**Kick-off: six-axis collaborative robot arm for labelling cells**

Integrators who build labelling cells for drums and cartons want an arm that takes a label head to the work beside people, without a fence. They buy a few at a time from a price list, bolt the arm to their own column and look after it themselves. We plan 5,000 arms a year, at a works cost below €9,000 each.

What it must do:
- Reach 1300 mm, from the shoulder to the last wrist axis, and carry 12.5 kg anywhere within that reach, with the load's centre up to 100 mm beyond the tool face.
- Swing half a turn about the base in 2 s.
- Return to a taught point within 0.1 mm.
- Turn every joint a full turn each way, so that the cell's layout stays free.
- Feel how hard it presses, up to 50 N with a 5 kg tool on.
- Stop and hold its load if power fails. From rest the tool may sink 50 mm at most.

What it must fit:
- A column head 210 mm across with four M8 threads on a 170 mm circle, and two 8 mm pins 120 mm apart on a line 10 mm off centre.
- Tools to ISO 9409-1-50-4-M6.
- Our control box: 48 V DC, 350 W on average.

Two people lift it into place, so it stays below 40 kg. It works in dusty halls with splashes, in air up to 40 °C, to IP54. ISO 10218-1 and ISO/TS 15066 apply. An integrator's fitter must be able to change one failed joint on site with hand tools.

We are a precision machining and assembly shop. Tooling money stops at €700,000 for the whole arm, including tools kept at suppliers.

## Design

### What 12.5 kg at full stretch asks of each joint

The links are 612.7 and 571.55 mm long and the wrist adds 119.85 mm: 1304 mm. The load weighs 123 N. Under the last axis it asks 123 × 1.304 = 160 Nm of the shoulder. With the wrist bent so that the centre, 100 mm beyond the tool face, lies furthest out, it asks 123 × (1.184 + √(0.120² + 0.217²)) = 176 Nm. The arm's own weight brings this to about 290 to 305 Nm, an estimate still to be tested.

| Axis | Needed, Nm | Motor × 101 × 0.76, Nm | Reducer's average limit, Nm | Joint rated / peak, Nm |
|---|---|---|---|---|
| Base | acceleration only | 299 | 281 | 281 / 330 |
| Shoulder | 290–305 | 299 | 281 | 281 / 330 |
| Elbow | 125–140 | 138 | 140 | 138 / 150 |
| Wrists | up to 33 | 42 | 64 | 42 / 56 |

At full stretch the shoulder can, by estimate, just move the full load but can't hold it for long, and the elbow may pass its limit. The large motor gives 3.9 Nm from an air gap 66 mm across and 36 long: 2 × 3.9 / (π × 0.066² × 0.036) = 15.8 kPa, about what a shut, uncooled motor bears.

### Where the drives go, and how many sizes

| Choice | Option | At the brief's limits | Result |
|---|---|---|---|
| Drive | Elbow motor at the shoulder, with a belt | Takes 0.61 kg off the elbow: 3.7 Nm of about 290. The elbow can't be changed alone | Loses |
| | Whole drive in each joint | One unit to test and change | Chosen |
| Reducer | Precision planetary | 1 arcminute of play is 0.38 mm at 1304 mm; 0.1 mm is allowed | Loses |
| | Strain wave, 100:1, circular spline as output | No play in the teeth; hollow | Chosen |
| Sizes | One for all joints | Gears and motors alone add about 13 kg (46 kg in all) and 140 Nm at the shoulder | Loses |
| | Six | Three more sets of casting, moulding and blanking tools | Loses on tooling |
| | Three: two large, one medium, three small | 33.5 kg | Chosen |
| Link tubes | Carbon fibre, same walls | Saves 1 kg, about 5 Nm at the shoulder | Loses on cost |
| | Drawn aluminium | 330 Nm bends the upper tube to about 9 MPa | Chosen |

The barrels are 151, 116 and 90 mm across. The tubes are 110 × 5 and 85 × 2.5 mm, keyed and bonded to turned ends. The keyway leaves about 1 mm of the forearm tube's wall.

A crossed roller bearing in each reducer carries the tilting load. At the large joints, 300 Nm over its 116 mm race is a couple of 2.6 kN.

### Seams that a fitter can open

Screws inside an output flange would be hidden by the gear, and screws outside would need a flange wider than the barrel. So the six large and medium seams have toothed flanges drawn together by a two-piece V-clamp. Its M5 screws, at 4 Nm, pull about 3.9 kN each. With 15° flanks and 8° for friction, the clamp presses with π × 3.9 / tan 23° = 29 kN. A bending moment of 330 Nm opens the large seam only below 2 × 330 / 0.059 = 11 kN. As much torque on the teeth's 60° flanks adds 330 / 0.059 × tan 60° = 10 kN: 21 kN in all.

A clamp takes about 12.5 mm of radius. On the 90 mm wrists its neck would fall on the 59 mm circle of the gear screws, so those four seams have a spigot and six radial screws. One wide tooth, or one screw out of step, lets each seam shut one way only.

### Holding the load without power

A friction brake strong enough for the shoulder typically draws 10 to 20 W to stay open, a large part of 350 W over six joints. Instead, a sprung pin catches a star on the motor shaft, and a solenoid holds the pin clear with 1.2 W.

The star sits in a slipping clutch, so that the rotor's momentum doesn't go through the pin. With 0.5 mm of spring travel lost and a friction of 0.3, the shoulder still holds 2 × 0.3 × 331 N × 17.4 mm × 101 = 349 Nm.

The large stars have four arms and the others three. The tool then sinks at most 22 + 17 + 6 = 45 mm before the pins catch. Three arms at the shoulder would make it 52 mm, more than the brief allows. Stopping the fall adds 22 × 232 / (349 − 232) = 44 mm at the shoulder, as 305 × 0.76 = 232 Nm drives its slipping clutch. So each drive board must short its motor's windings when power fails, to slow the fall.

A brake that is freed only with the lid off would be too slow for someone trapped. So each lid has a sealed button over the solenoid: pressed 3.5 mm, it pushes the pin clear of the star. It stands 2 to 5 mm proud, so that a finger can work it. The freed joint sinks under its load, so the arm must be held up first.

### Wires, heat and dirt

One turn each way lets the wires twist, so there are no slip rings; how many turns they last is to be tested. The 48 V pair and the bus pair run from board to board through a 12 mm bore in each joint, which passes their 11.4 mm plugs. Grommets, and the gland in the base, grip both ends of every twisting length. Tool cables run outside, in a 38 mm conduit on four holders.

In the three larger joints an aluminium bridge takes the transistors' heat to the mounting plate and on through its pillars to the housing. Rubber bands close the seams and cover the clamps, and O-rings seal the lids.

Pressing force is measured at the tool, by twelve strain gauges on a spoked body. Motor current would show it only through the gears' friction.

The full payload, held level with its centre 100 mm out, loads the sensor with 123 N × 0.145 m = 18 Nm. One spoke then takes up to 2 × 18 / (3 × 0.0326) = 368 N. Its root, 5 mm wide and 7 high, bears 368 × 11.1 × 6 / (5 × 7²) = 100 MPa. The blade at its end, 1.2 mm thick and 25 long, bears 368 × 25 / 8 × 6 / (1.2 × 7²) = 117 MPa, less than a quarter of the yield strength of 7075-T6. But the load reverses as the last wrist axis turns, so the fatigue life at the blade's notched ends has to be worked out. The gauges see 0.9 mm/m, a usual full load for a force sensor.

### Pieces and processes

At 5,000 arms there are 30,000 joint housings a year, which pays for dies.

| Pieces | Material | Process and what it asks |
|---|---|---|
| Joint housings | A380 | Die-cast: 3 mm walls, draft, 0.5 mm stock on turned seats |
| Elbow bend | A356 | Gravity die-cast round a sand core |
| Base, tube ends, tool flange | 6061-T6 | Turned, milled |
| Link tubes | 6061-T6 | Sawn, bored, broached |
| Output flanges, rotor hubs, sensor body | 7075-T6 | Turned, milled |
| Clamp halves | 7075-T6 | Forged, turned in pairs |
| Motor shafts, wire tubes | 42CrMo4 | Turned, ground |
| Brake stars | Spring steel | Blanked |
| Mounting plates | 5052-H32 | Blanked, reamed, tapped |
| Brake pins | 16MnCr5 | Headed, case-hardened, ground |
| Heat bridges | 6063-T6 | Extruded, sawn |
| Lids | PC-ABS | Moulded, parted on the slanted rim |
| Flat rings; wear rings | NBR; PTFE | Compression-moulded; turned |

Reducers, frameless motors, bearings, encoders, solenoids, clutch plates and release buttons are bought.

### Building and changing a joint

Bearing, seal, shaft and gear enter a housing from the output side; rotor, stator, clutch, plate and board from the lid side. The arm is then built outward from the base, with finished leads threaded from board to board and the lids last. To change a joint, the fitter takes off the lids, unplugs the leads, cuts their ties, slides the bands aside and opens the seams on either side.

### Check against the brief

| Target | Verdict |
|---|---|
| 1300 mm reach | Met: 1304 mm |
| 12.5 kg anywhere | Not shown for moves: by estimate they take 305 of the shoulder's 330 Nm and 140 of the elbow's 150 Nm, with little torque left to accelerate upward at full stretch. Missed for long holds there: about 11 kg. The shoulder needs a drive that bears 305 × 1.1 = 336 Nm for long, as the load is an estimate; its size, weight and cost have to be worked out. Whether the elbow's 138 Nm is enough is to be tested; as it may need 140 Nm, a drive for 140 × 1.1 = 154 Nm has to be worked out too |
| Half turn in 2 s | Met by calculation: 180 / 120 + 2.09 × 59 / 330 = 1.9 s at 120°/s, with the arm's whole mass counted at 1 m and the load at 1.43 m |
| 0.1 mm repeatability | To be tested |
| Full turn each way | Met at the base and wrists of the bare arm; missed at the wrists with the label head's cables on. Missed at the elbow: ±165°, where the wrist meets the shoulder. Missed at the shoulder, where the elbow meets the cell's column with the upper arm straight down. Is this enough for your cells? |
| 50 N pressing force | To be tested. The sensor's range suffices by calculation: pressing upward with the 5 kg tool level and its centre 100 mm out asks (49 + 50) N × 0.145 m = 14 Nm, and the spokes stay well below yield at the full payload's 18 Nm |
| 50 mm sink | Missed: 45 mm by geometry and 44 mm at the shoulder alone as its clutch slips. A circuit that shorts the windings without power has to be worked out; its effect and the pin's rise are to be tested |
| Column, tool face | Met: 190 mm foot; ISO pattern |
| 48 V, 350 W | Voltage met; average power to be tested |
| Below 40 kg | Met: 33.5 kg |
| IP54, 40 °C, safety standards | To be tested |
| Joint change with hand tools | Met for the exchange itself: hexagon and Torx keys, a torque wrench for the clamps, pliers, new cable ties, threadlocker. Calibration on site to be tested |
| €9,000 | Not costed; served by three joint sizes, cast housings and plain tubes. Needs a priced parts list before release |
| €700,000 tooling | Not costed; served by three joint sizes. The toolmakers' prices have to be added up first |

Three weak spots remain. A power cut at top speed may, by estimate, yield the stars of the two larger sizes at the ring's edge. That suits rare stops only, and the type test must include it. A bent star could drop the load, so both sizes need stars that take up more energy before they yield, still to be worked out. A stiffer ring alone would only pass a harder blow to the arms. With the power off, a palm or a knock on a release button can let the arm sink: on the two larger sizes it stands over 4 mm proud, and 2.5 mm frees the star. The lids need a raised collar that lets only a finger in, still to be worked out. The label head's outside cables limit each wrist axis to about a quarter turn. Longer, guided loops round the wrist have to be worked out with the integrators.

The model that follows doesn't have the stronger shoulder and elbow drives, the shorted windings, the tougher stars or the collars round the release buttons yet. All of these hold up its release.

design.py (build123d, millimetres) builds the pieces and their assembly, and ends with product, the parts list, where each made piece names the folder of its shop programs. Part 1 of 4:

FILE: design.py
"""Six-axis collaborative arm: 1300 mm reach, 12.5 kg payload, six joint modules in three sizes."""
import math
from collections import defaultdict
from functools import cache

from build123d import *


# ---------------------------------------------------------------- axes and pose
SHOULDER_HEIGHT = 180.7
UPPER_ARM = 612.7
FOREARM = 571.55
WRIST_1_OFFSET = 174.15
WRIST_2_OFFSET = 119.85
TOOL_OFFSET = 116.55
UPPER_ARM_OUT = 176
FOREARM_BACK = 137
PAN, LIFT, BEND = -32, 37, 54  # shoulder axis from +x, upper arm above level, forearm against upper arm
JOINT_RANGE, ELBOW_RANGE = 360, 165  # the elbow's module and controller allow 360 too, but beyond 165 the wrist runs into the shoulder
BACK_OFF = -0.15  # each joint's first move, which takes the brake star's load off its pin
RATIO = 101  # 100:1 gear set with the circular spline as output

# ---------------------------------------------------------------- threads and fits
PITCH = {2: 0.4, 3: 0.5, 4: 0.7, 5: 0.8, 6: 1, 8: 1.25}
CLEARANCE = {2: 2.4, 3: 3.4, 4: 4.5, 5: 5.5, 6: 6.6, 8: 8.5}
CAP_HEAD = {2: 3.8, 3: 5.5, 4: 7, 5: 8.5, 6: 10, 8: 13}  # ISO 4762
HEX_KEY = {2: 1.5, 3: 2.5, 4: 3, 5: 4, 6: 5, 8: 6}
LEAD = 0.5  # lead-in chamfer
EDGE_BREAK = 0.3  # on cut edges that a hand meets
SLIP = 0.04  # off the diameter of a pilot
BOND = 0.1  # off the diameter of a bonded seat
PRESS, CAM_GRIP, BEARING_GRIP, THIN_BEARING_GRIP = 0.06, 0.03, 0.005, 0.01  # interference on the diameter: rotor hub, wave generator, K7 and M7 bearing seats
REAM_STOCK, REAM_ROOM = 0.2, 1

# ---------------------------------------------------------------- seams
RING_WALL, RING_PROUD, RING_SQUEEZE, RING_STRETCH = 1.2, 0.1, 0.25, 0.9
WEAR_LIP, WEAR_SLEEVE, WEAR_WALL, WEAR_PLAY = 0.5, 3, 1.5, 0.3
# A clamp's screws are closed to 4 Nm and draw its flanges together with 29 kN. The 32 shallow flanks bear it on 600 mm2 (medium 570), at 50 MPa.
TOOTH_PITCH, TOOTH_TIP, TOOTH_ROOT, TOOTH_FLANK = 22, 1, 1.2, 60  # flank against the axis
KEY_GAP = 15  # one wide gap beside one wide tooth: a seam shuts one way only
GAP_ANGLES = range(KEY_GAP + TOOTH_PITCH // 2, 360 - KEY_GAP, TOOTH_PITCH)
VEE_RIM, VEE_FLANK = 3, 15
CLAMP_WIDTH, CLAMP_GAP, CLAMP_SEAT, CLAMP_RELIEF = 12, 1.2, 6, 0.5
CLAMP_SCREW, CLAMP_SCREW_LENGTH, CLAMP_COUNTERBORE, CLAMP_THREAD = 5, 16, 9, 11
COLLAR_BORE, COLLAR_LENGTH, COLLAR_STEP = 80, 9, 3
SEAM_SCREW, SEAM_SCREW_LENGTH, SEAM_SCREW_AT, SEAM_HEAD, SEAM_SINK = 4, 10, 4.7, 7.5, 7.7
SEAM_ANGLES = (0, 60, 120, 180, 240, 304)  # one screw is out of step: a wrist seam shuts one way only
SEAM_SPIGOT, SEAM_THREAD = (COLLAR_BORE - SLIP) / 2, 8

# ---------------------------------------------------------------- housings and lids
WALL, DRAFT, WALL_DRAFT, PORT_DRAFT, STOCK = 3, 1.5, 1, 0.75, 0.5  # die casting
CAST_MOUTH = WEAR_LIP - STOCK
CORE_PIN, CORE_DRAFT = 3.5, 3
RIB, RIB_ANGLES, BOSS_WIDTH, PIN_BOSS, WINDOW, WINDOW_BOSS, ACCESS_HOLE = 2.5, range(30, 360, 60), 6, 8.5, 20, 3.5, 6
LID_WALL, LID_DRAFT, LID_CROWN, LID_SKIRT = 2.8, 3, 1.5, 1.5
BEAD_OUT, BEAD_HEIGHT = 1.8, 4.6
LID_POCKET, LID_FLOOR = 6.6, 2.5
RELEASE_POCKET, RELEASE_HOLE, RELEASE_HEAD, RELEASE_HEIGHT, RELEASE_REACH = 9, 6, 8, 9, 4.5  # the button that frees the brake through the lid
SOLENOID_ROOM, SOLENOID_HEADROOM = 0.6, 1  # in the relief inside a wrist lid's wall
CORD, CORD_SQUEEZED = 2, 1.6

# ---------------------------------------------------------------- shared by all six drives
GEAR_ANGLES = range(15, 360, 30)
FLANGE_FLOOR, PRELOAD_GAP, WAVE_WIDTH, FLEX_WALL = 4, 1.5, 3, 0.8
REGISTER, REGISTER_PLAY = 3, 0.02  # depth of the output flange's rim round the circular spline, H7/h6
CLIP_THICK, CLIP_WIDTH, CLIP_DEPTH, CLIP_ROOM, GROOVE_PLAY = 1.2, 2, 0.6, 3.2, 0.1  # the rear bearing's retaining ring
SHAFT_FLAT, SHAFT_FLAT_WIDTH, SET_SCREW_LENGTH, HUB_COLLAR, HUB_COLLAR_HEIGHT = 0.5, 4, 5, 38, 4.5
SEAL_CONE = 4  # length of the shaft's lead-in for the lip seal; each size's "seal_lead" comes off the diameter, as ISO 6194-1 asks
KEY, KEY_LENGTH, KEY_DEPTH = 4, 8, 2.5  # DIN 6885 A
WIRE_TUBE, WIRE_BORE, WIRE_HEAD, WIRE_HEAD_HEIGHT, WIRE_WAY = 15, 12, 18, 1, 16  # the bore passes an XT30 plug, 11.4 across its corners
TUBE_THREAD, TUBE_PITCH, TUBE_NUT = 14, 0.5, (17, 2)
TUBE_SEAL, TUBE_BEARING, TUBE_BEARING_FLANGE = (WIRE_TUBE, 21, 3), (WIRE_TUBE, 21, 4), (22.5, 0.8)
BRAKE_SEAT, STAR_BORE, STAR_THICK = 30, 30.2, 1.5
ARM_TIP, ARM_TAPER, ARM_FILLET, ARM_FOOT = 3, 7.5, 16, 39  # an arm blends into the star's ring within ARM_FOOT degrees to each side
SNAP_GROOVE, SNAP_THICK = 28.6, 1.5  # DIN 471, 30 mm
CLUTCH_WAVES, CLUTCH_STRIP, CLUTCH_PRELOAD, CLUTCH_RATE = 3, (3.5, 0.38), 2.8, 24  # nested wave spring: free less fitted height, N/mm for each turn
CLUTCH, CLUTCH_THICK, NEST_GAP, LUG, LUG_CIRCLE, LUG_ANGLES = 39, 1, 0.02, 4, 15.5, (90, 270)
PIN_ANGLE, PIN, PIN_LENGTH, PIN_HEAD, PIN_HEAD_HEIGHT, PIN_TRAVEL = 120, 5, 15, 10, 2, 3
SPRING_WIRE, SPRING_OUTER, SPRING_COILS, SPRING_FREE, SPRING_FITTED = 0.25, 4.2, 10, 13, 8  # 0.3 N with the pin up, 0.5 N with it down
SOLENOID, SOLENOID_LENGTH, SOLENOID_NOSE, SOLENOID_PITCH, NOSE_LENGTH, PLUNGER = 12, 22, 6, 0.5, 4, 2.5
ENCODER_RING, ENCODER_THICK, ENCODER_GAP, ENCODER_RECESS, ENCODER_HUB = 39, 2, 0.5, 1.3, 1.3
ENCODER_SHIM, ENCODER_PILOT = 0.5, 2  # each ring has its own shim, picked in steps of 0.05 to give the gap
RING_SCREW_CIRCLE, RING_SCREW_ANGLES, RING_SCREW_LENGTH, RING_THREAD = 12.4, (0, 120, 240), 5, 4.4
READER_HEIGHT, READER_CIRCLE, READER_SPREAD, READER_BORE, READER_RIM = 2.5, 24, 16, 14.7, 27
MOTOR_READER_ANGLE, OUTPUT_READER_ANGLE = 276, 162
PLATE_THICK, PLATE_BORE, PILLAR, SPACER, STUD, HEX_POST = 2, TUBE_BEARING[1] - THIN_BEARING_GRIP, 13, 9, 5, 5.5
BOARD_THICK, BOARD_BORE, BOARD_HOLE, PIN_HOLE, BOARD_ANGLES = 1.6, 13, 3.2, 1.8, (92, 204, 328)
BRIDGE_NOSE, BRIDGE_WEB, BRIDGE_TOE, BRIDGE_SOLE, BRIDGE_ROOF = 17.5, (24.5, 27.5), 35, 2.5, (5.6, 7.2)
BRIDGE_LENGTH, BRIDGE_SCREWS = 37, [(31.5, y) for y in (-13, 13)]
GAP_PAD = (7, BRIDGE_LENGTH, 1)
PLUGS = {"Power": (10.2, 5.2, 16, 2, 5), "Motor": (11.8, 8.5, 16.5, 3, 3.96), "Terminal": (15.2, 11.2, 18, 3, 5.08), "Signal": (5.9, 4.5, 8, 2, 2),
         "Brake": (7.9, 4.5, 8, 3, 2), "Sensor": (9.9, 4.5, 8, 4, 2), "Gauge": (13.9, 4.5, 8, 6, 2), "Tool": (17.9, 4.5, 8, 8, 2)}  # length, width, height, ways, pitch
TERMINAL_MOUTH = 5
DRIVE_PLUGS = {"port power": ("Power", -8), "port bus": ("Signal", 19), "centre bus": ("Signal", 40), "centre power": ("Power", 67),
               "brake": ("Brake", 138), "output encoder": ("Sensor", 166), "motor encoder": ("Sensor", 288)}
MOTOR_PLUG_ANGLE = 243

# ---------------------------------------------------------------- harness
HARNESS = (("power", 0, 2.4, "red plastic", 0), ("power", 1, 2.4, "black plastic", 120), ("bus", 0.5, 2.2, "white plastic", 240))  # plug, pin, size, colour, place in the bundle
WIRE_BEND, BUNDLE, WALL_RUN = 7.5, 1.8, 6  # the port's wires run down WALL_RUN inside the barrel's outside
GRIP_HOLE, GRIP_TAIL, GRIP_LENGTH = 1.9, 8, 4.5  # each wire has an undersize hole of its own in a grommet, and a tie draws the tail shut
GROMMET_RIM, GROMMET_RIM_THICK, GROMMET_PRESS = 16, 1.2, 0.3
TIE_WIDTH, TIE_THICK, TIE_HEAD, TIE_SQUEEZE = 2.5, 1, (3.6, 4.4, 4.2), 0.4


def sin(angle):
    return math.sin(math.radians(angle))


def cos(angle):
    return math.cos(math.radians(angle))


def tan(angle):
    return math.tan(math.radians(angle))


class Size:
    """One size of joint module. Its z runs from the housing's output face toward the lid, its x into the side port."""

    def __init__(self, **sizes):
        vars(self).update(sizes)
        self.seat, self.bearing_outer, self.bearing_width = self.bearing
        self.front_bearing = self.floor + FLANGE_FLOOR + PRELOAD_GAP
        self.spline = self.front_bearing + self.bearing_width - 0.5
        self.race = self.spline + self.spline_width
        self.deck = self.race + self.race_width + self.brim
        self.cam, self.collar = self.spline + 1.5, self.race + 3
        self.bulkhead = self.deck + self.bulkhead_thick
        self.hub = self.bulkhead - 1.5
        self.rear_bearing = self.hub - self.bearing_width
        self.seal_step = self.rear_bearing - CLIP_ROOM
        self.lip_seal = self.seal_step - self.seal[2]
        self.stator = self.bulkhead + 1 + self.winding
        self.stator_top = self.stator + self.stack
        self.star = self.stator_top + self.winding + 3.5
        self.spring_seat, self.snap = self.stator_top + HUB_COLLAR_HEIGHT, self.star + STAR_THICK + CLUTCH_THICK
        self.spring_room = self.star - CLUTCH_THICK - self.spring_seat
        self.shaft_end, self.set_screw = self.spring_seat - 0.5, self.spring_seat - HUB_COLLAR_HEIGHT / 2
        self.boss = self.star - PIN_TRAVEL
        self.plate = self.boss + PILLAR
        self.plate_top = self.plate + PLATE_THICK
        self.motor_ring = self.plate - READER_HEIGHT - ENCODER_GAP - ENCODER_THICK
        self.output_ring = self.plate_top + READER_HEIGHT + ENCODER_GAP
        self.hub_end = self.motor_ring + ENCODER_RECESS - ENCODER_SHIM
        self.tube_seal = self.hub_end - ENCODER_PILOT - TUBE_SEAL[2]
        self.tube_shoulder = self.output_ring - ENCODER_HUB - ENCODER_SHIM
        self.tube_nut = self.output_ring + ENCODER_THICK
        self.tube_end = self.tube_nut + TUBE_NUT[1] + 0.3
        self.board = self.plate_top + SPACER
        self.pin_circle = self.motor / 2 + 5
        self.pin_floor = self.star - PIN_LENGTH - SPRING_FITTED
        self.ring_seat = self.radius - RING_WALL
        self.plugs = {**DRIVE_PLUGS, "motor": ("Terminal" if self.vee else "Motor", MOTOR_PLUG_ANGLE)}


# First rows: the outside. crossing: output face to the port's axis; port: axis to the port's face; rim, top: lid above the crossing.
# wave: the bearing spring's waves, thickness, free height and newtons as fitted. arms: of the brake star; turns: of the clutch spring.
LARGE = Size(name="Large", radius=75.5, crossing=81, port=81, band=14, crotch=3, blend=35,
             rim=55, slope=19, top=85, lean=7, edge=13, lid_circle=64, posts={30: 35, 90: 30, 150: 20, 210: 20, 270: 30, 330: 35},
             vee=(56.5, 59, 62), clamp_screw=69, port_floor=26, floor=-2, screw_seat=-2,  # bore, neck and rim radius of the toothed flange
             gear_size=32, gear=142, gear_circle=132, race_split=116, race_width=24, roller=5, brim=3.5, flex=82,
             spline_outer=110, spline_circle=100, spline_width=14, screw=5, gear_screw=35, flange_screw=40,
             bearing_name="6005", bearing=(25, 47, 12), seal=(32, 50, 7), seal_lead=3, cam_bore=30, shaft_bore=18, bulkhead_thick=5, wave=(5, 0.4, 2.4, 130),
             motor=102, air_gap=66, rotor_bore=52, stack=36, winding=6, torque=(3.9, 9), wire=2.4,
             board_name="Large", board_radius=41, board_circle=35.5, plug_circle=33, wire_drop=61, arms=4, turns=6,
             grams=dict(flex=330, spline=440, cam=420, outer=950, inner=760, stator=1140, rotor=360))
MEDIUM = Size(name="Medium", radius=58, crossing=62, port=64, band=14, crotch=2, blend=27,
              rim=37, slope=22, top=64, lean=6, edge=11, lid_circle=49, posts={45: 33, 135: 28, 225: 28, 315: 33},
              vee=(40.3, 42.5, 45.5), clamp_screw=51.4, port_floor=22, floor=-4, screw_seat=-4,
              gear_size=25, gear=110, gear_circle=102, race_split=89, race_width=18, roller=4, brim=2.5, flex=63,
              spline_outer=85, spline_circle=73, spline_width=10, screw=4, gear_screw=30, flange_screw=30,
              bearing_name="6805", bearing=(25, 37, 7), seal=(30, 40, 5), seal_lead=2.5, cam_bore=28, shaft_bore=18, bulkhead_thick=4, wave=(4, 0.4, 2.2, 95),
              motor=84, air_gap=60, rotor_bore=48, stack=20, winding=4, torque=(1.8, 4.5), wire=2,
              board_name="Large", board_radius=41, board_circle=35.5, plug_circle=33, wire_drop=49.5, arms=3, turns=3,
              grams=dict(flex=140, spline=190, cam=190, outer=440, inner=350, stator=450, rotor=160))
SMALL = Size(name="Small", radius=45, crossing=55, port=WRIST_2_OFFSET - 55 - 10, band=10, crotch=3, blend=22,
             rim=33, slope=19, top=55.5, lean=2, edge=9, lid_circle=37, posts={60: 30, 180: 30, 300: 30},
             vee=None, port_floor=22.5, floor=-10, screw_seat=-6.5,
             gear_size=20, gear=84, gear_circle=78, race_split=68, race_width=17, roller=3, brim=2.5, flex=51,
             spline_outer=67, spline_circle=59, spline_width=8, screw=3, gear_screw=25, flange_screw=25,
             bearing_name="6804", bearing=(20, 32, 7), seal=(25, 35, 5), seal_lead=2.5, cam_bore=24, shaft_bore=WIRE_WAY, bulkhead_thick=4, wave=(4, 0.3, 2.2, 65),
             motor=60, air_gap=41, rotor_bore=34, stack=13, winding=4, torque=(0.55, 1.4), wire=1.4,
             board_name="Small", board_radius=32.5, board_circle=27.5, plug_circle=23, wire_drop=39, arms=3, turns=1,
             grams=dict(flex=70, spline=100, cam=100, outer=210, inner=190, stator=205, rotor=50))
SIZES = (LARGE, LARGE, MEDIUM, SMALL, SMALL, SMALL)
# The large and medium motors give their rated torque at just under 16 kPa in the air gap, which a shut, uncooled motor bears for long.
# Rated and peak Nm, degrees a second. Rated is the lesser of the motor's torque at 76% efficiency (299, 138, 42) and the reducer's limit on average torque (281, 140, 64).
DRIVES = {LARGE: (281, 330, 120), MEDIUM: (138, 150, 180), SMALL: (42, 56, 180)}
WRIST_STEP = WRIST_1_OFFSET - UPPER_ARM_OUT + FOREARM_BACK
LONG_PORT = WRIST_STEP - SMALL.crossing - SMALL.band  # wrist 2 has a longer neck

# ---------------------------------------------------------------- base
BASE_RADIUS, BASE_FOOT, BASE_CONE = 95, 16, 81
BASE_TOP = SHOULDER_HEIGHT - LARGE.crossing - LARGE.band
BASE_BOLT, BASE_BOLT_CIRCLE, BASE_BOLT_ANGLES = 8, 170, (45, 135, 225, 315)
BOLT_LENGTH = 30  # the bolts go into the cell's column, and are drawn only as far as the mounting face
BOLT_SEAT, BOLT_COUNTERBORE, RECESS_FLOOR, RECESS_RADIUS = 14.5, 13.5, 23, 7
BASE_LEVELS = ((87, 20.5), (80, 44), (72, 72))  # radius and depth of the hollow's three steps
BASE_ROOF, BASE_WELL = BASE_LEVELS[-1][1], 80
BOLT_LOBE, PIN_LOBE, LOBE_FILLET = 12, 9, 8.5
BASE_PIN, BASE_PIN_AT, BASE_PIN_DEPTH, BASE_SLOT = 8, (10, 60), 10, 2
NOTCH_WIDTH, GROMMET, LEAD_HEIGHT, LEAD_CABLE = 10, 15, 12, 9.5
GLAND_HOLE, GLAND_FLANGE, GLAND_CIRCLE, GLAND_ANGLES, GLAND_LENGTH = 14, 36, 28, (60, 180, 300), 17
EARTH_HOLES = [(x, y) for x in (12, 34) for y in (-24, 24)]
ROOF_THREAD, FERRITE_AT, LEAD_LOOP, PLUG_AT = 4.8, 42, 150, (70, 135)

# ---------------------------------------------------------------- tubes and elbow bend
UPPER_TUBE, FOREARM_TUBE = 110, 85
UPPER_WALL, FOREARM_WALL, SPIGOT, SPIGOT_WALL, SOCKET_SKIM = 5, 2.5, 25, 3, 0.4
BEND_LEG = FOREARM_BACK - MEDIUM.crossing - MEDIUM.band
BEND_RADIUS, BEND_WALL = 60, 4
BEND_END, BEND_BORE, BEND_RECESS = 8, 72, 2  # end wall, bore of the neck, depth of the step inside the teeth
TUBE_KEY, TUBE_KEY_DEPTH, TUBE_KEY_AT = 3, 2, 17  # DIN 6885 A
# Tube ends: joint size, tube, its wall, length of the plain rim, length to the tube.
SHOULDER_CONE = (LARGE, UPPER_TUBE, UPPER_WALL, 4, 28)
ELBOW_SLEEVE = (MEDIUM, UPPER_TUBE, UPPER_WALL, 3, 10)
ELBOW_CONE = (MEDIUM, FOREARM_TUBE, FOREARM_WALL, 3, 23)
WRIST_SLEEVE = (SMALL, FOREARM_TUBE, FOREARM_WALL, 3, 9)
UPPER_TUBE_START = LARGE.port + LARGE.band + SHOULDER_CONE[4]
UPPER_TUBE_LENGTH = UPPER_ARM - UPPER_TUBE_START - MEDIUM.port - MEDIUM.band - ELBOW_SLEEVE[4]
FOREARM_TUBE_START = BEND_LEG + MEDIUM.band + ELBOW_CONE[4]
FOREARM_TUBE_LENGTH = FOREARM - FOREARM_TUBE_START - SMALL.port - SMALL.band - WRIST_SLEEVE[4]

# ---------------------------------------------------------------- tool bracket; its z runs inward from the ISO 9409-1-50-4-M6 face
TOOL_SPIGOT, TOOL_SPIGOT_HEIGHT, TOOL_RECESS, TOOL_RECESS_DEPTH = 63, 6.5, 31.5, 6.2
TOOL_SCREW, TOOL_CIRCLE, TOOL_ANGLES, TOOL_THREAD, TOOL_PIN, TOOL_PIN_DEPTH = 6, 50, (45, 135, 225, 315), 8, 6, 6.2
TOOL_SEAM, TOOL_SINK = TOOL_OFFSET - SMALL.crossing - SMALL.band, 7
TOOL_CHAMFER, TOOL_FLAT, TOOL_FLAT_WIDTH, TOOL_SOCKET_AT, TOOL_SOCKET, TOOL_SOCKET_PITCH = 4, 42.5, 12, 35, 8, 0.5
TOOL_FLOOR, TOOL_BOSS, TOOL_BORE, TOOL_MOUTH, TOOL_GAP = 14, 19, 79, 85, 0.3
SENSOR_HUB, SENSOR_BORE, SENSOR_RING, SENSOR_WEB, SENSOR_PILOT = 42, 16, 74, (-10, -3), 22
SPOKE_ANGLES, SPOKE_WIDTH, SPOKE_ROOT, SPOKE_END, WINDOW_FILLET = (0, 120, 240), 5, 21.5, 32, 2.5
BLADE, BLADE_SLOT, BLADE_ARC = 1.2, 3, 44  # the thin blade on which each spoke ends, and the slot behind it
BLADE_SLOT_CIRCLE = SPOKE_END + BLADE + BLADE_SLOT / 2
GAUGE, GAUGE_CIRCLE = (4, 4.4, 0.3), 25.5
WIRE_SLOT, WIRE_SLOT_FLOOR, WIRE_LANE, LANES, LANE_GRIP = 14, -16, -7.5, (3.2, 0, -3.2), (11, 17)
SENSOR_SCREW, SENSOR_SCREW_LENGTH, SENSOR_CIRCLE, SENSOR_GRIP, SENSOR_COUNTERBORE = 5, 20, 30, 13, 9
SENSOR_CORD, SENSOR_GLAND, SENSOR_GROOVE = 1.5, 1.2, (-5, -3)
SENSOR_ANGLES, SPOKE_FILLET = (60, 180, 300), 2.5  # the screws stand between the spokes
DOWEL, DOWEL_LENGTH, DOWEL_ANGLES = 4, 10, (120, 240)
DOWEL_SLOT, DOWEL_SLOT_DEPTH, DOWEL_PLAY = 5.5, 6, 0.02  # the pilot centres the sensor, and the dowels only clock it, in radial slots 4 F8 wide
TOOL_BOARD, TOOL_BOARD_BORE, TOOL_BOARD_CIRCLE, TOOL_BOARD_ANGLES, TOOL_SPACER = 77, 44, 34, (100, 220, 340), 5
SENSOR_FOOT, SENSOR_THREAD = TOOL_BOSS - TOOL_SEAM, SENSOR_SCREW_LENGTH - SENSOR_GRIP + 1.2
TOOL_BOARD_THREAD, TOOL_PLUG_CIRCLE, TOOL_SOCKET_DEPTH = 4, 30, 7
STANDOFFS = {TOOL_SPACER: 3, SPACER: STUD + 1, PILLAR: STUD, **{post: STUD + 1 for s in SIZES for post in s.posts.values()}}  # length: stud
TOOL_PLUGS = {"power": ("Power", 172), "bus": ("Signal", 192), "tool": ("Tool", 306),
              "gauge 1": ("Gauge", 34), "gauge 2": ("Gauge", 142), "gauge 3": ("Gauge", 268)}

# ---------------------------------------------------------------- conduit, and the label applicator that the arm holds
CONDUIT, CONDUIT_LIFT, STRAP_WIDTH, STRAP_THICK = 38, 31, 20, 2
CONDUIT_PITCH, CONDUIT_RIB, CONDUIT_WALL, CONDUIT_OVER, HOLDER_RIB = 10, 2.5, 0.8, 15, 1.6
UPPER_HOLDERS, FOREARM_HOLDERS = (135, 510), (122, 482)
BAR_THICK, BAR_REACH, BAR_SEAT, CAMERA_AT, COUPLING, COUPLING_LENGTH = 16, -165, -10, -148, 30, 18
PAD_FROM, PAD_TO, PAD_WIDTH, PAD_TOP, PAD_BOTTOM, PAD_THICK = -268, 200, 220, -128, -178, 5
COVER_FROM, COVER_FOOT, SIDE_PLATE, HEAD_PLUG, HEAD_PLUGS = 60, -145, 2, 40, ((-92, -86), (-76, -84))
HEAD_TOP, FAN, FAN_HEIGHT, FANS_AT = -52, 80, 32, [(x, y) for x in (-203, -97, 8) for y in (-55, 55)]


# ================================================================ features
UP = (Align.CENTER, Align.CENTER, Align.MIN)
DOWN = (Align.CENTER, Align.CENTER, Align.MAX)
FLIP = Rot(180, 0, 0)


def polar(radius, angle, z=0):
    return Vector(radius * cos(angle), radius * sin(angle), z)


def around(radius, angles, z=0, turn=Location()):
    return [Rot(0, 0, angle) * Pos(radius, 0, z) * turn for angle in angles]


def outline(points, plane=Plane.XZ):
    """A sketch from corner points; a third number rounds that corner."""
    with BuildSketch(plane) as sketch:
        with BuildLine():
            FilletPolyline(*[p[:2] for p in points], radius=[p[2] if len(p) > 2 else 0 for p in points], close=True)
        make_face()
    return sketch.sketch


def ring(inner, outer, z0, z1):
    return outline([(inner / 2, z0), (outer / 2, z0), (outer / 2, z1), (inner / 2, z1)])


def drill_depth(thread, depth):
    return depth + 3 * PITCH[thread]


@cache
def tapped_hole(thread, depth):
    """A blind thread down from z = 0, with its core hole and drill point."""
    core, bottom = (thread - PITCH[thread]) / 2, drill_depth(thread, depth)
    with BuildPart() as hole:
        revolve(outline([(0, 0), (thread / 2, 0), (thread / 2, -depth), (core, -depth), (core, -bottom), (0, -bottom - core / tan(59))]), Axis.Z)
    return hole.part


@cache
def reamed_hole(diameter, depth):
    """An H7 hole down from z = 0, with room for the reamer's lead."""
    r, drill = diameter / 2, (diameter - REAM_STOCK) / 2
    with BuildPart() as hole:
        revolve(outline([(0, 0), (r, 0), (r, -depth), (drill, -depth), (drill, -depth - REAM_ROOM), (0, -depth - REAM_ROOM)]), Axis.Z)
    return hole.part


def cut_at(places, tool):
    with Locations(*places):
        add(tool, mode=Mode.SUBTRACT)


def holes_at(places, diameter, depth):
    with Locations(*places):
        Cylinder(diameter / 2, depth, align=DOWN, mode=Mode.SUBTRACT)


def vee_flange(s, mate, way):
    """The toothed flange from its neck round to its bore. It mates at z = mate, and its teeth point along way."""
    bore, neck, rim = s.vee
    rows = [(neck, -s.band / 2), (neck, -VEE_RIM - (rim - neck) * tan(VEE_FLANK)), (rim, -VEE_RIM), (rim, TOOTH_TIP), (bore, TOOTH_TIP)]
    return [(r, mate + way * z) for r, z in rows]


def tooth_gap(s, z, over, width):
    """Corners of one gap between face teeth, z above the mating plane, where both flanks are radial."""
    out, near, far = z * tan(TOOTH_FLANK), s.vee[0] - over, (s.vee[2] + over) / cos(width / 2)
    return [polar(r, 0) + polar(out, -90) for r in (near, far)] + [polar(r, width) + polar(out, width + 90) for r in (far, near)]


@cache
def tooth_gaps(s):
    high = TOOTH_TIP + 0.3
    with BuildPart() as gaps:
        for angle, width in ((0, KEY_GAP), *((angle, TOOTH_PITCH / 2) for angle in GAP_ANGLES)):
            top = Plane((0, 0, high), polar(1, angle), (0, 0, -1))
            extrude(outline([(p.X, -p.Y) for p in reversed(tooth_gap(s, high, 6, width))], top), high + TOOTH_ROOT, taper=TOOTH_FLANK)
    return gaps.part


def collar_profile(z):
    """The wrist seam's collar on a face at z, from outside to the step in its bore."""
    outer, bore, end = SMALL.ring_seat, COLLAR_BORE / 2, z + COLLAR_LENGTH
    return [(outer, z), (outer, end), (bore + LEAD, end), (bore, end - LEAD), (bore, z)]


def seam_places(radius, z=0, way=1):
    """The radial screws of a wrist seam whose step lies at z."""
    return around(radius, SEAM_ANGLES, z + way * SEAM_SCREW_AT, Rot(0, 90, 0))


@cache
def seam_countersink():
    hole, sink = CLEARANCE[SEAM_SCREW] / 2, SEAM_SINK / 2
    with BuildPart() as tool:
        revolve(outline([(0, 0.1), (sink + 0.1, 0.1), (hole, hole - sink), (hole, -4.5), (0, -4.5)]), Axis.Z)
    return tool.part


# ================================================================ joint housing
def port_plane(s, x):
    return Plane((x, 0, s.crossing), (0, 0, 1), (1, 0, 0))


def port_section(s):
    """Sketch plane for what is turned about the port: radius, then distance from the joint's axis."""
    return Plane((0, 0, s.crossing), (0, 0, 1), (0, 1, 0))


def port_axis(s):
    return Axis((0, 0, s.crossing), (1, 0, 0))


def rim_plane(s, lift=0):
    return Plane((0, 0, s.crossing + s.rim + lift), (cos(s.slope), 0, sin(s.slope)), (-sin(s.slope), 0, cos(s.slope)))


def stub_length(s):
    return s.band / 2 + TOOTH_TIP if s.vee else COLLAR_LENGTH


def gear_thread(s):
    return s.gear_screw - s.race_width - s.brim + 1.5


@cache
def housing_skin(s, port):
    """Barrel and side port of one diameter, with a blend that widens from the crotch to the flanks."""
    r, far, low, high = s.radius, s.blend, CAST_MOUTH - s.crossing, s.top + 10
    lean, weights = (r + s.crotch - far) / r, (1, cos(45), 1)
    with BuildPart() as barrel:
        with Locations(Pos(0, 0, low) * Rot(0, 0, 90)):
            Cylinder(r, high - low, align=UP)
    with BuildPart() as neck:
        with Locations(Plane.YZ):
            Cylinder(r, port, align=UP)
    front, back = barrel.solid().split(Plane.YZ, Keep.BOTH)
    faces = [*barrel.faces().filter_by(GeomType.PLANE), neck.faces().sort_by(Axis.X)[-1], *back.faces().filter_by(GeomType.CYLINDER)]
    for way in (1, -1):
        faces += front.split(Plane((0, 0, way * far), z_dir=(-lean, 0, way))).faces().filter_by(GeomType.CYLINDER)
        faces += neck.solid().split(Plane((0, 0, 0), z_dir=(0, 0, way))).split(Plane((far, 0, 0), z_dir=(1, 0, -way * lean))).faces().filter_by(GeomType.CYLINDER)
        tips = [(0, way * r, far), (0, way * r, -far)]
        faces.append(Face(Wire([Edge.make_line(*tips), *(Edge.make_tangent_arc((far, way * r, 0), (-1, 0, 0), tip) for tip in tips)])))
        for side in (1, -1):
            rows = [(r, 0, s.crotch), (r, side * r, s.crotch), (0, side * r, far)]
            net = [[(a, y, way * (a + wide)), (a, y, way * a), (a + wide, y, way * a)] for a, y, wide in rows]
            faces.append(Face.make_bezier_surface(net, [[u * v for v in weights] for u in weights]))
    with BuildPart() as skin:
        with Locations((0, 0, s.crossing)):
            add(Solid(Shell(faces)))
        split(bisect_by=rim_plane(s, LID_SKIRT), keep=Keep.BOTTOM)
    return skin.part


@cache
def gear_room(s):
    """As cast: the gear's bore, round the hub for the lip seal and the rear bearing"""
    bore, hub, nose = s.gear / 2 - 0.3, s.seal[1] / 2 + WALL, s.lip_seal - LEAD
    land, lip = s.race_split / 2, s.bearing_outer / 2 - 2 - STOCK
    with BuildPart() as room:
        revolve(outline([(0, CAST_MOUTH), (bore, CAST_MOUTH), (bore - s.deck * tan(WALL_DRAFT), s.deck - STOCK, 0.8), (land + 1, s.deck - STOCK),
                         (land - 1, s.deck + 1), (hub + 1, s.deck + 1, 2), (hub, nose), (s.seal[1] / 2 - 0.3, nose),
                         (s.seal[1] / 2 - 0.7, s.seal_step - STOCK), (s.bearing_outer / 2 - 0.3, s.seal_step - STOCK),
                         (s.bearing_outer / 2 - 0.9, s.hub - STOCK), (lip, s.hub - STOCK), (lip - 0.2, s.bulkhead), (0, s.bulkhead)]), Axis.Z)
        if s.screw - PITCH[s.screw] > CORE_PIN + STOCK:  # the thickest bosses are cored
            with Locations(*around(s.gear_circle / 2, GEAR_ANGLES, s.deck - STOCK)):
                Cone(CORE_PIN / 2, CORE_PIN / 2 - gear_thread(s) * tan(CORE_DRAFT), gear_thread(s), align=UP)
    return room.part


@cache
def boss_rib(length, width, height):
    with BuildPart() as rib:
        with BuildSketch():
            RectangleRounded(length, width + 2 * height * tan(DRAFT), width / 2 - 0.5, align=(Align.MIN, Align.CENTER))
        extrude(amount=height, taper=DRAFT)
    return rib.part


@cache
def motor_room(s):
    """As cast: the room under the lid, round the stator's seat and the bosses"""
    top = s.crossing + s.rim + s.radius * tan(s.slope) + 3
    wall, seat = s.radius - WALL + 0.4, s.motor / 2
    with BuildPart() as room:
        revolve(outline([(0, s.bulkhead), (seat - 2.2, s.bulkhead, 1), (seat - 1.9, s.stator + STOCK), (seat - 0.3 - s.stack * tan(DRAFT), s.stator + STOCK),
                         (seat - 0.3, s.stator_top), (seat + WALL, s.stator_top, 0.8), (seat + WALL + 1, s.bulkhead, 1.5),
                         (wall - (top - s.bulkhead) * tan(WALL_DRAFT), s.bulkhead, 1.5), (wall, top), (0, top)]), Axis.Z)
        height = drill_depth(s.screw, gear_thread(s)) + 3
        free = [a for a in GEAR_ANGLES if a not in s.posts]
        inner = s.gear_circle / 2 - s.screw
        cut_at(around(inner if inner > seat + 9 else seat + 0.6, free, s.deck), boss_rib(24, s.screw + 3.2, height))
        tall, guide = s.boss + STOCK - s.deck, s.boss + STOCK - s.bulkhead
        post = s.lid_circle - BOSS_WIDTH / 2 - tall * tan(DRAFT)
        apart = post > seat + 8  # then a thin rib ties each pillar's boss to the stator's seat
        cut_at(around(post if apart else seat + 0.6, s.posts, s.deck) + around(seat + 0.6, [PIN_ANGLE], s.deck), boss_rib(30, BOSS_WIDTH, tall))
        if apart:
            cut_at(around(seat + 0.6, s.posts, s.deck), boss_rib(s.lid_circle - seat, RIB, s.stator_top - 1 - s.deck))
        with Locations(*around(s.pin_circle, [PIN_ANGLE], s.bulkhead)):
            Cone(PIN_BOSS / 2 + guide * tan(WALL_DRAFT), PIN_BOSS / 2, guide, align=UP, mode=Mode.SUBTRACT)
    return room.part


@cache
def port_room(s, port):
    """As cast: the ribbed side port, the pocket round its flange and the window for the wires"""
    end, deep, barrel = port + stub_length(s) + STOCK, s.port_floor, s.radius - 0.8
    bore = s.vee[0] - 0.3 if s.vee else COLLAR_BORE / 2 - 0.2
    taper, crest = (end - deep) * tan(PORT_DRAFT), s.radius + WINDOW_BOSS - 1
    if s.vee:
        rim, skirt = s.vee[2] + 0.3, s.radius - WALL
        rows = [(bore - taper, deep), (bore, end), (rim, end), (rim + taper, deep), (skirt - (port - deep) * tan(WALL_DRAFT), deep, 0.5), (skirt, port)]
    else:
        rows = [(bore - taper, deep, 0.5), (bore, end), (s.ring_seat + 0.3, end), (s.ring_seat + 0.6, port)]
    with BuildPart() as room:
        revolve(outline([(0, deep), *rows, (s.radius + 2, port), (s.radius + 2, end + 5), (0, end + 5)], port_section(s)), port_axis(s))
        with Locations(Rot(0, 0, 180)):
            Cylinder(barrel, 3 * s.crossing, align=UP, mode=Mode.SUBTRACT)
        floor = port_plane(s, deep).location
        cut_at([floor * p for p in around(WINDOW / 2, RIB_ANGLES if s.vee else SEAM_ANGLES)], boss_rib(bore - WINDOW / 2 + 2, RIB, crest - deep - 0.5))
        if not s.vee:
            cut_at([floor * p for p in around(COLLAR_BORE / 2 - COLLAR_STEP, SEAM_ANGLES)], boss_rib(7, RIB, port + STOCK - deep))
        with Locations(floor):
            Cone(WINDOW / 2 + RIB + 1, WINDOW / 2 + RIB, crest + 1 - deep, align=UP, mode=Mode.SUBTRACT)
        with Locations(port_plane(s, s.radius - 6.5)):
            Cone(WINDOW / 2 - 0.6, WINDOW / 2, 12, align=UP)
    return room.part


def gear_bore(s):
    r = s.gear / 2
    return [(r + LEAD, WEAR_LIP), (r, WEAR_LIP + LEAD), (r, s.deck), (s.race_split / 2 - 1, s.deck)]


def bearing_bore(s):
    seal, seat, nose, step = s.seal[1] / 2, (s.bearing_outer - BEARING_GRIP) / 2, s.lip_seal - LEAD, s.seal_step
    return [(seal + LEAD, nose), (seal, nose + LEAD), (seal, step), (seat + LEAD, step), (seat, step + LEAD), (seat, s.hub),
            (seat - 2, s.hub), (seat - 2, s.bulkhead + 1)]


def clip_groove(s):
    lip, floor, low = s.bearing_outer / 2 - 0.1, s.bearing_outer / 2 + CLIP_DEPTH, s.rear_bearing - CLIP_THICK - GROOVE_PLAY
    return [(lip, low), (floor, low), (floor, s.rear_bearing), (lip, s.rear_bearing)]


def stator_bore(s):
    r = s.motor / 2
    return [(r + LEAD, s.stator_top), (r, s.stator_top - LEAD), (r, s.stator), (r - 3, s.stator)]


def boss_faces(s):
    """The tops of the bosses for the pillars and the brake pin, turned with the stator's seat."""
    r = s.lid_circle + HEX_POST / 2 + 1
    return [(r, s.boss + 2 * STOCK), (r, s.boss), (s.motor / 2, s.boss)]


def port_profile(s, port):
    """The turned flange or collar of the port, from outside to inside."""
    if s.vee:
        return [*vee_flange(s, port + s.band / 2, 1), (s.vee[0], port), (s.vee[0] - 2, port)]
    return [*collar_profile(port), (COLLAR_BORE / 2 - COLLAR_STEP, port)]


def access_holes(s):
    """For the key of the rotor hub's set screw, where the wires' window doesn't reach it."""
    return around(s.radius, [0] if s.set_screw - s.crossing > WINDOW / 2 else [], s.set_screw, Rot(0, 90, 0))


def make_housing(s, port):
    end = port + stub_length(s) + STOCK
    with BuildPart() as housing:
        add(housing_skin(s, port))
        with Locations(port_plane(s, port)):
            Cylinder(s.radius - 0.3, end - port, align=UP)
        for room in (gear_room(s), motor_room(s), port_room(s, port)):
            add(room, mode=Mode.SUBTRACT)
        split(bisect_by=Plane.XY.offset(WEAR_LIP))
        for bore in (gear_bore(s), bearing_bore(s), stator_bore(s), boss_faces(s)):
            revolve(outline([*bore, (bore[-1][0] - 0.9, bore[-1][1]), (bore[-1][0] - 0.9, bore[0][1])]), Axis.Z, mode=Mode.SUBTRACT)
        revolve(outline(clip_groove(s)), Axis.Z, mode=Mode.SUBTRACT)
        turned = port_profile(s, port)
        revolve(outline([(s.radius + 1, port), *turned, (turned[-1][0], end + 1), (s.radius + 1, end + 1)], port_section(s)), port_axis(s), mode=Mode.SUBTRACT)
        if s.vee:
            cut_at([port_plane(s, port + s.band / 2)], tooth_gaps(s))
        else:
            cut_at([port_plane(s, port).location * p for p in seam_places(s.ring_seat)], seam_countersink())
        cut_at(around(s.gear_circle / 2, GEAR_ANGLES, s.deck, FLIP), tapped_hole(s.screw, gear_thread(s)))
        cut_at(around(s.lid_circle, s.posts, s.boss), tapped_hole(3, STUD + 1))
        holes_at(around(s.pin_circle, [PIN_ANGLE], s.boss), PIN, s.boss - s.pin_floor)
        for place in access_holes(s):
            holes_at([place], ACCESS_HOLE, 2 * WALL)
    return housing.part


# ================================================================ lid
@cache
def lid_dome(s, inset):
    """The lid's drafted side, crowned top and rounded edge, inset by a wall for the room inside."""
    rim, top = s.crossing + s.rim, s.crossing + s.top
    side, wide = s.radius - 0.4 - inset, 1.5 * (s.radius - s.edge)
    with BuildPart() as crown:
        with BuildSketch(Plane.XZ):
            with BuildLine():
                arc = Bezier((0, 0), (wide / 2, 0), (wide, -LID_CROWN * 1.5 ** 2))
                Polyline(arc @ 1, (wide, 60), (0, 60), (0, 0))
            make_face()
        revolve(axis=Axis.Z)
    with BuildPart() as dome:
        with Locations((s.radius * tan(s.slope) * tan(LID_DRAFT), 0, rim)):
            Cone(side + 50 * tan(LID_DRAFT), side - 50 * tan(LID_DRAFT), 100)
        with Locations(Pos(0, 0, top - inset) * Rot(0, -s.lean, 0)):
            add(crown.part, mode=Mode.SUBTRACT)
        fillet(dome.edges().filter_by(GeomType.BSPLINE), s.edge - inset)
    return dome.part


@cache
def rim_disc(s, radius, low, high, edge=0):
    """A round of the barrel's plan between two planes parallel to the slanted rim."""
    with BuildPart() as disc:
        with Locations((0, 0, s.crossing + s.rim)):
            Cylinder(radius, 2 * s.radius)
        split(bisect_by=rim_plane(s, high), keep=Keep.BOTTOM)
        if edge:
            fillet(disc.edges().filter_by(GeomType.ELLIPSE), edge)
        split(bisect_by=rim_plane(s, low))
    return disc.part


def lid_seats(s):
    return [Pos(polar(s.lid_circle, angle, s.plate_top + post + LID_FLOOR)) for angle, post in s.posts.items()]


def release_seat(s):
    """The release button's end stays 0.5 above the solenoid plunger's tail."""
    return Pos(polar(s.pin_circle, PIN_ANGLE, s.plate_top + SOLENOID_LENGTH + PIN_TRAVEL + 1 + RELEASE_REACH))


@cache
def lid_outside(s):
    with BuildPart() as lid:
        add(lid_dome(s, 0))
        split(bisect_by=rim_plane(s, 1))
        add(rim_disc(s, s.radius + BEAD_OUT, 0, BEAD_HEIGHT, edge=1.6))
        with Locations(*lid_seats(s)):
            Cone(LID_POCKET / 2, LID_POCKET / 2 + 20 * tan(DRAFT), 20, align=UP, mode=Mode.SUBTRACT)
        with Locations(release_seat(s)):
            Cone(RELEASE_POCKET / 2, RELEASE_POCKET / 2 + 20 * tan(DRAFT), 20, align=UP, mode=Mode.SUBTRACT)
    return lid.part


@cache
def lid_room(s):
    """The lid's hollow with its screw bosses, skirt and O-ring groove"""
    boss, relief = LID_POCKET / 2 + 1.7, SOLENOID / 2 + SOLENOID_ROOM
    with BuildPart() as groove:
        add(rim_disc(s, s.radius + 0.2, -12, LID_SKIRT + CORD_SQUEEZED))
        add(rim_disc(s, s.radius - 2.2, LID_SKIRT, 5), mode=Mode.SUBTRACT)
    with BuildPart() as room:
        add(lid_dome(s, LID_WALL))
        if s is SMALL:
            with Locations(*around(s.pin_circle, [PIN_ANGLE], s.plate_top + SOLENOID_LENGTH + SOLENOID_HEADROOM)):
                Cone(relief + 20 * tan(WALL_DRAFT), relief, 20, align=DOWN)
        split(bisect_by=rim_plane(s, -1))
        add(groove.part)
        with Locations(*(seat * Pos(0, 0, -LID_FLOOR) for seat in lid_seats(s))):
            Cone(boss, boss + 20 * tan(DRAFT), 20, align=UP, mode=Mode.SUBTRACT)
            Cone(CLEARANCE[3] / 2 + 0.05, CLEARANCE[3] / 2, LID_FLOOR, align=UP)
        with Locations(release_seat(s) * Pos(0, 0, -LID_FLOOR)):
            Cone(RELEASE_POCKET / 2 + 1.7, RELEASE_POCKET / 2 + 1.7 + 20 * tan(DRAFT), 20, align=UP, mode=Mode.SUBTRACT)
            Cone(RELEASE_HOLE / 2 + 0.05, RELEASE_HOLE / 2, LID_FLOOR, align=UP)
    return room.part


def make_lid(s):
    with BuildPart() as lid:
        add(lid_outside(s))
        add(lid_room(s), mode=Mode.SUBTRACT)
    return lid.part


# ================================================================ turned pieces of a drive
def output_flange_profile(s):
    """From the wire tube's seat on the outer face, round the outside and the rim that centres it on the circular spline, into the front bearing's seat."""
    tube, seat, pilot, top = (WIRE_TUBE + SLIP) / 2, s.bearing_outer / 2, s.spline_outer / 2, s.spline + REGISTER
    if s.vee:
        body = s.vee[2]
        seam = [(s.vee[0], s.floor), *reversed(vee_flange(s, -s.band / 2, -1)), (body, 0)]
    else:
        body = pilot + WALL
        seam = [(SEAM_SPIGOT - LEAD, s.floor), (SEAM_SPIGOT, s.floor + LEAD), (SEAM_SPIGOT, s.floor + COLLAR_LENGTH), (body, s.floor + COLLAR_LENGTH)]
    return [(tube + 0.3, s.floor), *seam, (body, top - LEAD), (body - LEAD, top), (pilot + LEAD, top), (pilot, top - LEAD), (pilot, s.spline),
            (seat + LEAD, s.spline), (seat, s.spline - LEAD), (seat, s.floor + FLANGE_FLOOR), (tube, s.floor + FLANGE_FLOOR), (tube, s.floor + 0.3)]


def make_output_flange(s):
    with BuildPart() as flange:
        revolve(outline(output_flange_profile(s)), Axis.Z)
        holes_at(around(s.spline_circle / 2, GEAR_ANGLES, s.floor, FLIP), CLEARANCE[s.screw], s.spline - s.floor)
        if s.vee:
            cut_at([Pos(0, 0, -s.band / 2) * FLIP], tooth_gaps(s))
        else:
            holes_at(around(s.spline_circle / 2, GEAR_ANGLES, s.floor, FLIP), CAP_HEAD[s.screw] + 0.5, s.screw_seat - s.floor)
            cut_at(seam_places(SEAM_SPIGOT, s.floor), tapped_hole(SEAM_SCREW, SEAM_THREAD))
    return flange.part


def shaft_profile(s, stock=0):
    """Bearing seats k5, the wave generator's seat, its collar, and the lip seal's track with the cone that opens the lip."""
    seat, cam, track, bore = (s.seat + 0.01) / 2 + stock, (s.cam_bore + CAM_GRIP) / 2 + stock, s.seal[0] / 2 + stock, s.shaft_bore / 2
    start, step, collar = s.front_bearing, s.front_bearing + s.bearing_width, s.seal[0] / 2 + 1
    return [(bore, start), (seat - LEAD - stock, start), (seat, start + LEAD + stock), (seat, step), (cam - 0.3, step), (cam, step + 0.3), (cam, s.collar),
            (collar, s.collar), (collar, s.collar + 2), (track, s.collar + 2), (track, s.rear_bearing - SEAL_CONE), (track - s.seal_lead / 2, s.rear_bearing),
            (seat, s.rear_bearing), (seat, s.shaft_end - LEAD - stock), (seat - LEAD - stock, s.shaft_end), (bore, s.shaft_end)]


def key_place(s):
    return Plane((s.cam_bore / 2 - KEY_DEPTH, 0, (s.cam + s.collar) / 2 - 0.3), (0, 0, 1), (1, 0, 0)).location


def make_motor_shaft(s):
    with BuildPart() as shaft:
        revolve(outline(shaft_profile(s)), Axis.Z)
        cut_at([key_place(s)], make_key(KEY))
        with Locations((s.seat / 2 - SHAFT_FLAT, 0, s.set_screw)):
            Box(2, s.seat, SHAFT_FLAT_WIDTH, align=(Align.MIN, Align.CENTER, Align.CENTER), mode=Mode.SUBTRACT)
    return shaft.part


def magnet_side(s):
    """The end of the hub from which the magnet ring goes on: the lid's if it passes the collar, else the gear's."""
    return 1 if s.rotor_bore > HUB_COLLAR else -1

def hub_profile(s):
    """Nose on the rear bearing, magnet seat, the clutch spring's collar and the clutch's seat; inside, the seat for the encoder ring and the tube seal, and the shaft's."""
    bore, nose, magnet = (s.seat + 0.01 - PRESS) / 2, s.seat / 2 + 1.7, (s.rotor_bore - BOND) / 2
    collar, brake, seal, way = HUB_COLLAR / 2, (BRAKE_SEAT - SLIP) / 2, TUBE_SEAL[1] / 2, WIRE_WAY / 2
    top, roof = s.hub_end, s.shaft_end + 0.3
    if magnet_side(s) > 0:
        seat = [(nose, s.stator - 2), (magnet + 1.5, s.stator - 2), (magnet + 1.5, s.stator), (magnet, s.stator), (magnet, s.stator_top - 0.3), (magnet - 0.3, s.stator_top)]
    else:
        seat = [(nose, s.stator), (magnet - 0.3, s.stator), (magnet, s.stator + 0.3), (magnet, s.stator_top)]
    return [(bore + 0.3, s.hub), (nose, s.hub), *seat, (collar, s.stator_top), (collar, s.spring_seat), (brake, s.spring_seat),
            (brake, top - 0.3), (brake - 0.3, top), (seal + 0.3, top), (seal, top - 0.3), (seal, s.tube_seal), (way, s.tube_seal),
            (way, roof), (bore, roof), (bore, s.hub + 0.3)]


def snap_groove(s):
    lip, floor, low, high = BRAKE_SEAT / 2, SNAP_GROOVE / 2, s.snap - GROOVE_PLAY, s.snap + SNAP_THICK
    return [(lip, low), (floor, low), (floor, high), (lip, high)]


def flute_floor(s):
    return s.star - CLUTCH_THICK - LEAD


def set_screw_place(s):
    return Pos(HUB_COLLAR / 2, 0, s.set_screw) * Rot(0, 90, 0)


def make_rotor_hub(s):
    with BuildPart() as hub:
        revolve(outline(hub_profile(s)), Axis.Z)
        revolve(outline(snap_groove(s)), Axis.Z, mode=Mode.SUBTRACT)
        holes_at(around(LUG_CIRCLE, LUG_ANGLES, s.hub_end), LUG, s.hub_end - flute_floor(s))
        cut_at(around(RING_SCREW_CIRCLE, RING_SCREW_ANGLES, s.hub_end), tapped_hole(2, RING_THREAD))
        holes_at([set_screw_place(s)], 3, (HUB_COLLAR - s.seat) / 2 + 1)
    return hub.part


def wire_tube_profile(s, stock=0):
    """Head; the ground stem for the output flange, the seal and the steady bearing; shoulder and thread for the output encoder's ring."""
    bore, stem, neck = WIRE_BORE / 2, WIRE_TUBE / 2 + stock, TUBE_THREAD / 2
    start, shoulder = s.floor - WIRE_HEAD_HEIGHT, s.tube_shoulder
    return [(bore + LEAD, start), (WIRE_HEAD / 2, start), (WIRE_HEAD / 2, s.floor), (stem, s.floor), (stem, shoulder - LEAD), (stem - 0.15 - stock, shoulder),
            (neck, shoulder), (neck, s.tube_end - 0.3), (neck - 0.3, s.tube_end), (bore, s.tube_end), (bore, start + LEAD)]


def make_wire_tube(s):
    with BuildPart() as tube:
        revolve(outline(wire_tube_profile(s)), Axis.Z)
    return tube.part


# ================================================================ brake, mounting plate, boards
def star_outline(s):
    """A narrow ring with tapered arms. Ring and arm bend together, evenly stressed, and take up the star's own momentum when the pin springs in at top speed."""
    hub, tip, pitch = CLUTCH / 2, s.pin_circle - PLUNGER / 2 - 0.85, 360 / s.arms
    root = (hub - (ARM_TIP / 2 + tip * tan(ARM_TAPER)) * sin(ARM_FOOT)) / (cos(ARM_FOOT) - tan(ARM_TAPER) * sin(ARM_FOOT))
    foot, middle = ARM_TIP / 2 + (tip - root) * tan(ARM_TAPER), polar(hub / cos(pitch / 2 - ARM_FOOT), pitch / 2)
    rows = [(root, -foot, ARM_FILLET), (tip, -ARM_TIP / 2, 1), (tip, ARM_TIP / 2, 1), (root, foot, ARM_FILLET), (middle.X, middle.Y, hub)]
    turns = [PIN_ANGLE + (k + 0.5) * pitch for k in range(s.arms)]
    return [(x * cos(a) - y * sin(a), x * sin(a) + y * cos(a), r) for a in turns for x, y, r in rows]


def make_brake_star(s):
    with BuildPart() as star:
        extrude(outline(star_outline(s), Plane.XY), STAR_THICK)
        holes_at([Pos(0, 0, STAR_THICK)], STAR_BORE, STAR_THICK)
    return star.part


def pin_profile(stock=0):
    shank, head = (PIN - 0.06) / 2 + stock, PIN_HEAD / 2
    return [(0, -PIN_LENGTH), (shank - 0.2, -PIN_LENGTH), (shank, 0.4 - PIN_LENGTH), (shank, 0), (head, 0), (head, PIN_HEAD_HEIGHT - 0.3),
            (head - 0.3, PIN_HEAD_HEIGHT), (0, PIN_HEAD_HEIGHT)]


def make_brake_pin():
    with BuildPart() as pin:
        revolve(outline(pin_profile()), Axis.Z)
    return pin.part


def make_brake_spring():
    with BuildPart() as spring:
        revolve(ring(SPRING_OUTER - 2 * SPRING_WIRE, SPRING_OUTER, 0, SPRING_FITTED), Axis.Z)
    return spring.part


def plate_outline(s):
    """A disc with lugs for the pillars and the solenoid; close neighbours share one."""
    core, tip = s.board_circle + 6, s.lid_circle + min(6, s.radius - s.lid_circle - 4.3)
    lugs = []
    for angle in sorted([*s.posts, PIN_ANGLE]):
        if lugs and angle - lugs[-1][1] <= 30:
            lugs[-1][1] = angle
        else:
            lugs.append([angle, angle])
    points = []
    for (first, last), (following, _) in zip(lugs, [*lugs[1:], [lugs[0][0] + 360, 0]]):
        ends = sorted({a for a in [*s.posts, PIN_ANGLE] if first <= a <= last})
        rows = [(core - 1, -6.5, first), *((tip, y, a) for a in ends for y in ((-5.5, 5.5) if len(ends) == 1 else (-5.5,) if a == first else (5.5,) if a == last else (0,))), (core - 1, 6.5, last)]
        points += [(x * cos(a) - y * sin(a), x * sin(a) + y * cos(a), 2) for x, y, a in rows]
        steps = (following - last) // 30
        points += [(*tuple(polar(core, last + (following - last) * k / steps))[:2], 15) for k in range(1, steps)]
    return points


def reader_screw_angles(angle):
    return (angle - READER_SPREAD, angle + READER_SPREAD)


def bridge_screws(z):
    return [Rot(0, 0, MOTOR_PLUG_ANGLE) * Pos(x, y, z) for x, y in BRIDGE_SCREWS]


def plate_holes(s):
    return around(s.lid_circle, s.posts, PLATE_THICK) + around(s.board_circle, BOARD_ANGLES, PLATE_THICK)


def plate_threads(s):
    """Place, thread and pitch of the plate's tapped holes."""
    readers = reader_screw_angles(MOTOR_READER_ANGLE) + reader_screw_angles(OUTPUT_READER_ANGLE)
    return [*((polar(READER_CIRCLE, a, PLATE_THICK), 2, PITCH[2]) for a in readers),
            *((screw.position, 3, PITCH[3]) for screw in bridge_screws(PLATE_THICK) if s.vee),
            (polar(s.pin_circle, PIN_ANGLE, PLATE_THICK), SOLENOID_NOSE, SOLENOID_PITCH)]


def make_mounting_plate(s):
    with BuildPart() as plate:
        extrude(outline(plate_outline(s), Plane.XY), PLATE_THICK)
        holes_at([Pos(0, 0, PLATE_THICK)], PLATE_BORE, PLATE_THICK)
        holes_at(plate_holes(s), BOARD_HOLE, PLATE_THICK)
        for place, thread, _ in plate_threads(s):
            holes_at([Pos(place)], thread, PLATE_THICK)
    return plate.part


def bridge_section():
    (inner, outer), (low, high) = BRIDGE_WEB, BRIDGE_ROOF
    return [(inner, 0), (BRIDGE_TOE, 0), (BRIDGE_TOE, BRIDGE_SOLE), (outer, BRIDGE_SOLE), (outer, high), (BRIDGE_NOSE, high), (BRIDGE_NOSE, low),
            (inner - 3, low), (inner, low - 2)]


def bridge_holes():
    return [Pos(x, y, BRIDGE_SOLE) for x, y in BRIDGE_SCREWS]


def make_heat_bridge():
    """Reaches over the output encoder, and leads the power transistors' heat into the mounting plate and on through its pillars into the housing."""
    with BuildPart() as bridge:
        extrude(outline(bridge_section()), BRIDGE_LENGTH / 2, both=True)
        holes_at(bridge_holes(), CLEARANCE[3], BRIDGE_SOLE)
    return bridge.part


def board_notch(s):
    """Centre and radius of the drive board's cut-out for the solenoid."""
    return polar((MEDIUM if s.vee else SMALL).pin_circle, PIN_ANGLE), SOLENOID / 2 + 1.5


def heavy_pins(plugs, circle):
    """Where the power and motor plugs pass through a board."""
    return [Rot(0, 0, angle) * Pos(circle, (pin - (PLUGS[kind][3] - 1) / 2) * PLUGS[kind][4], BOARD_THICK)
            for kind, angle in plugs.values() if kind in ("Power", "Motor") for pin in range(PLUGS[kind][3])]


def make_drive_board(s):
    centre, radius = board_notch(s)
    with BuildPart() as board:
        with BuildSketch():
            Circle(s.board_radius)
            Circle(BOARD_BORE / 2, mode=Mode.SUBTRACT)
            with Locations(centre):
                Circle(radius, mode=Mode.SUBTRACT)
            with Locations(*around(s.board_circle, BOARD_ANGLES)):
                Circle(BOARD_HOLE / 2, mode=Mode.SUBTRACT)
        extrude(amount=BOARD_THICK)
        holes_at(heavy_pins(s.plugs, s.plug_circle), PIN_HOLE, BOARD_THICK)
    return board.part


def make_tool_board():
    with BuildPart() as board:
        revolve(ring(TOOL_BOARD_BORE, TOOL_BOARD, 0, BOARD_THICK), Axis.Z)
        holes_at(around(TOOL_BOARD_CIRCLE, TOOL_BOARD_ANGLES, BOARD_THICK), BOARD_HOLE, BOARD_THICK)
        holes_at(heavy_pins(TOOL_PLUGS, TOOL_PLUG_CIRCLE), PIN_HOLE, BOARD_THICK)
    return board.part


# ================================================================ seams
def clamp_profile(s):
    """The groove's flanks wedge two toothed flanges together; its floor and lips stay clear"""
    _, neck, rim = s.vee
    lip, floor, half = neck + CLAMP_RELIEF, rim + CLAMP_RELIEF, CLAMP_WIDTH / 2
    side = [(floor, VEE_RIM - CLAMP_RELIEF * tan(VEE_FLANK)), (lip, VEE_RIM + (rim - lip) * tan(VEE_FLANK)), (lip, half), (s.ring_seat, half)]
    return [*side, *((r, -z) for r, z in reversed(side))]


def make_clamp_half(s):
    with BuildPart() as clamp:
        revolve(outline(clamp_profile(s)), Axis.Z)
        split(bisect_by=Plane((0, CLAMP_GAP / 2, 0), z_dir=(0, 1, 0)))
        holes_at([Pos(s.clamp_screw, 0, 0) * Rot(90, 0, 0)], CLEARANCE[CLAMP_SCREW], s.radius)
        with BuildSketch(Plane.XZ.offset(-CLAMP_SEAT)):
            SlotCenterPoint((s.radius, 0), (s.clamp_screw, 0), CLAMP_COUNTERBORE)
        extrude(amount=-s.radius, mode=Mode.SUBTRACT)
        cut_at([Pos(-s.clamp_screw, CLAMP_GAP / 2, 0) * Rot(90, 0, 0)], tapped_hole(CLAMP_SCREW, CLAMP_THREAD))
    return clamp.part


def flat_ring_profile(s):
    """Wider than its gap, so that both edges seal on the faces beside it. Drawn at its moulded size; stretched onto its seat it stands about 1 mm higher"""
    half, bore, outer = s.band / 2 + RING_SQUEEZE, s.ring_seat - RING_STRETCH, s.radius + RING_PROUD
    side = [(outer, half - 2 * RING_SQUEEZE), (s.ring_seat, half), (bore, half)]
    return [*side, *((r, -z) for r, z in reversed(side))]
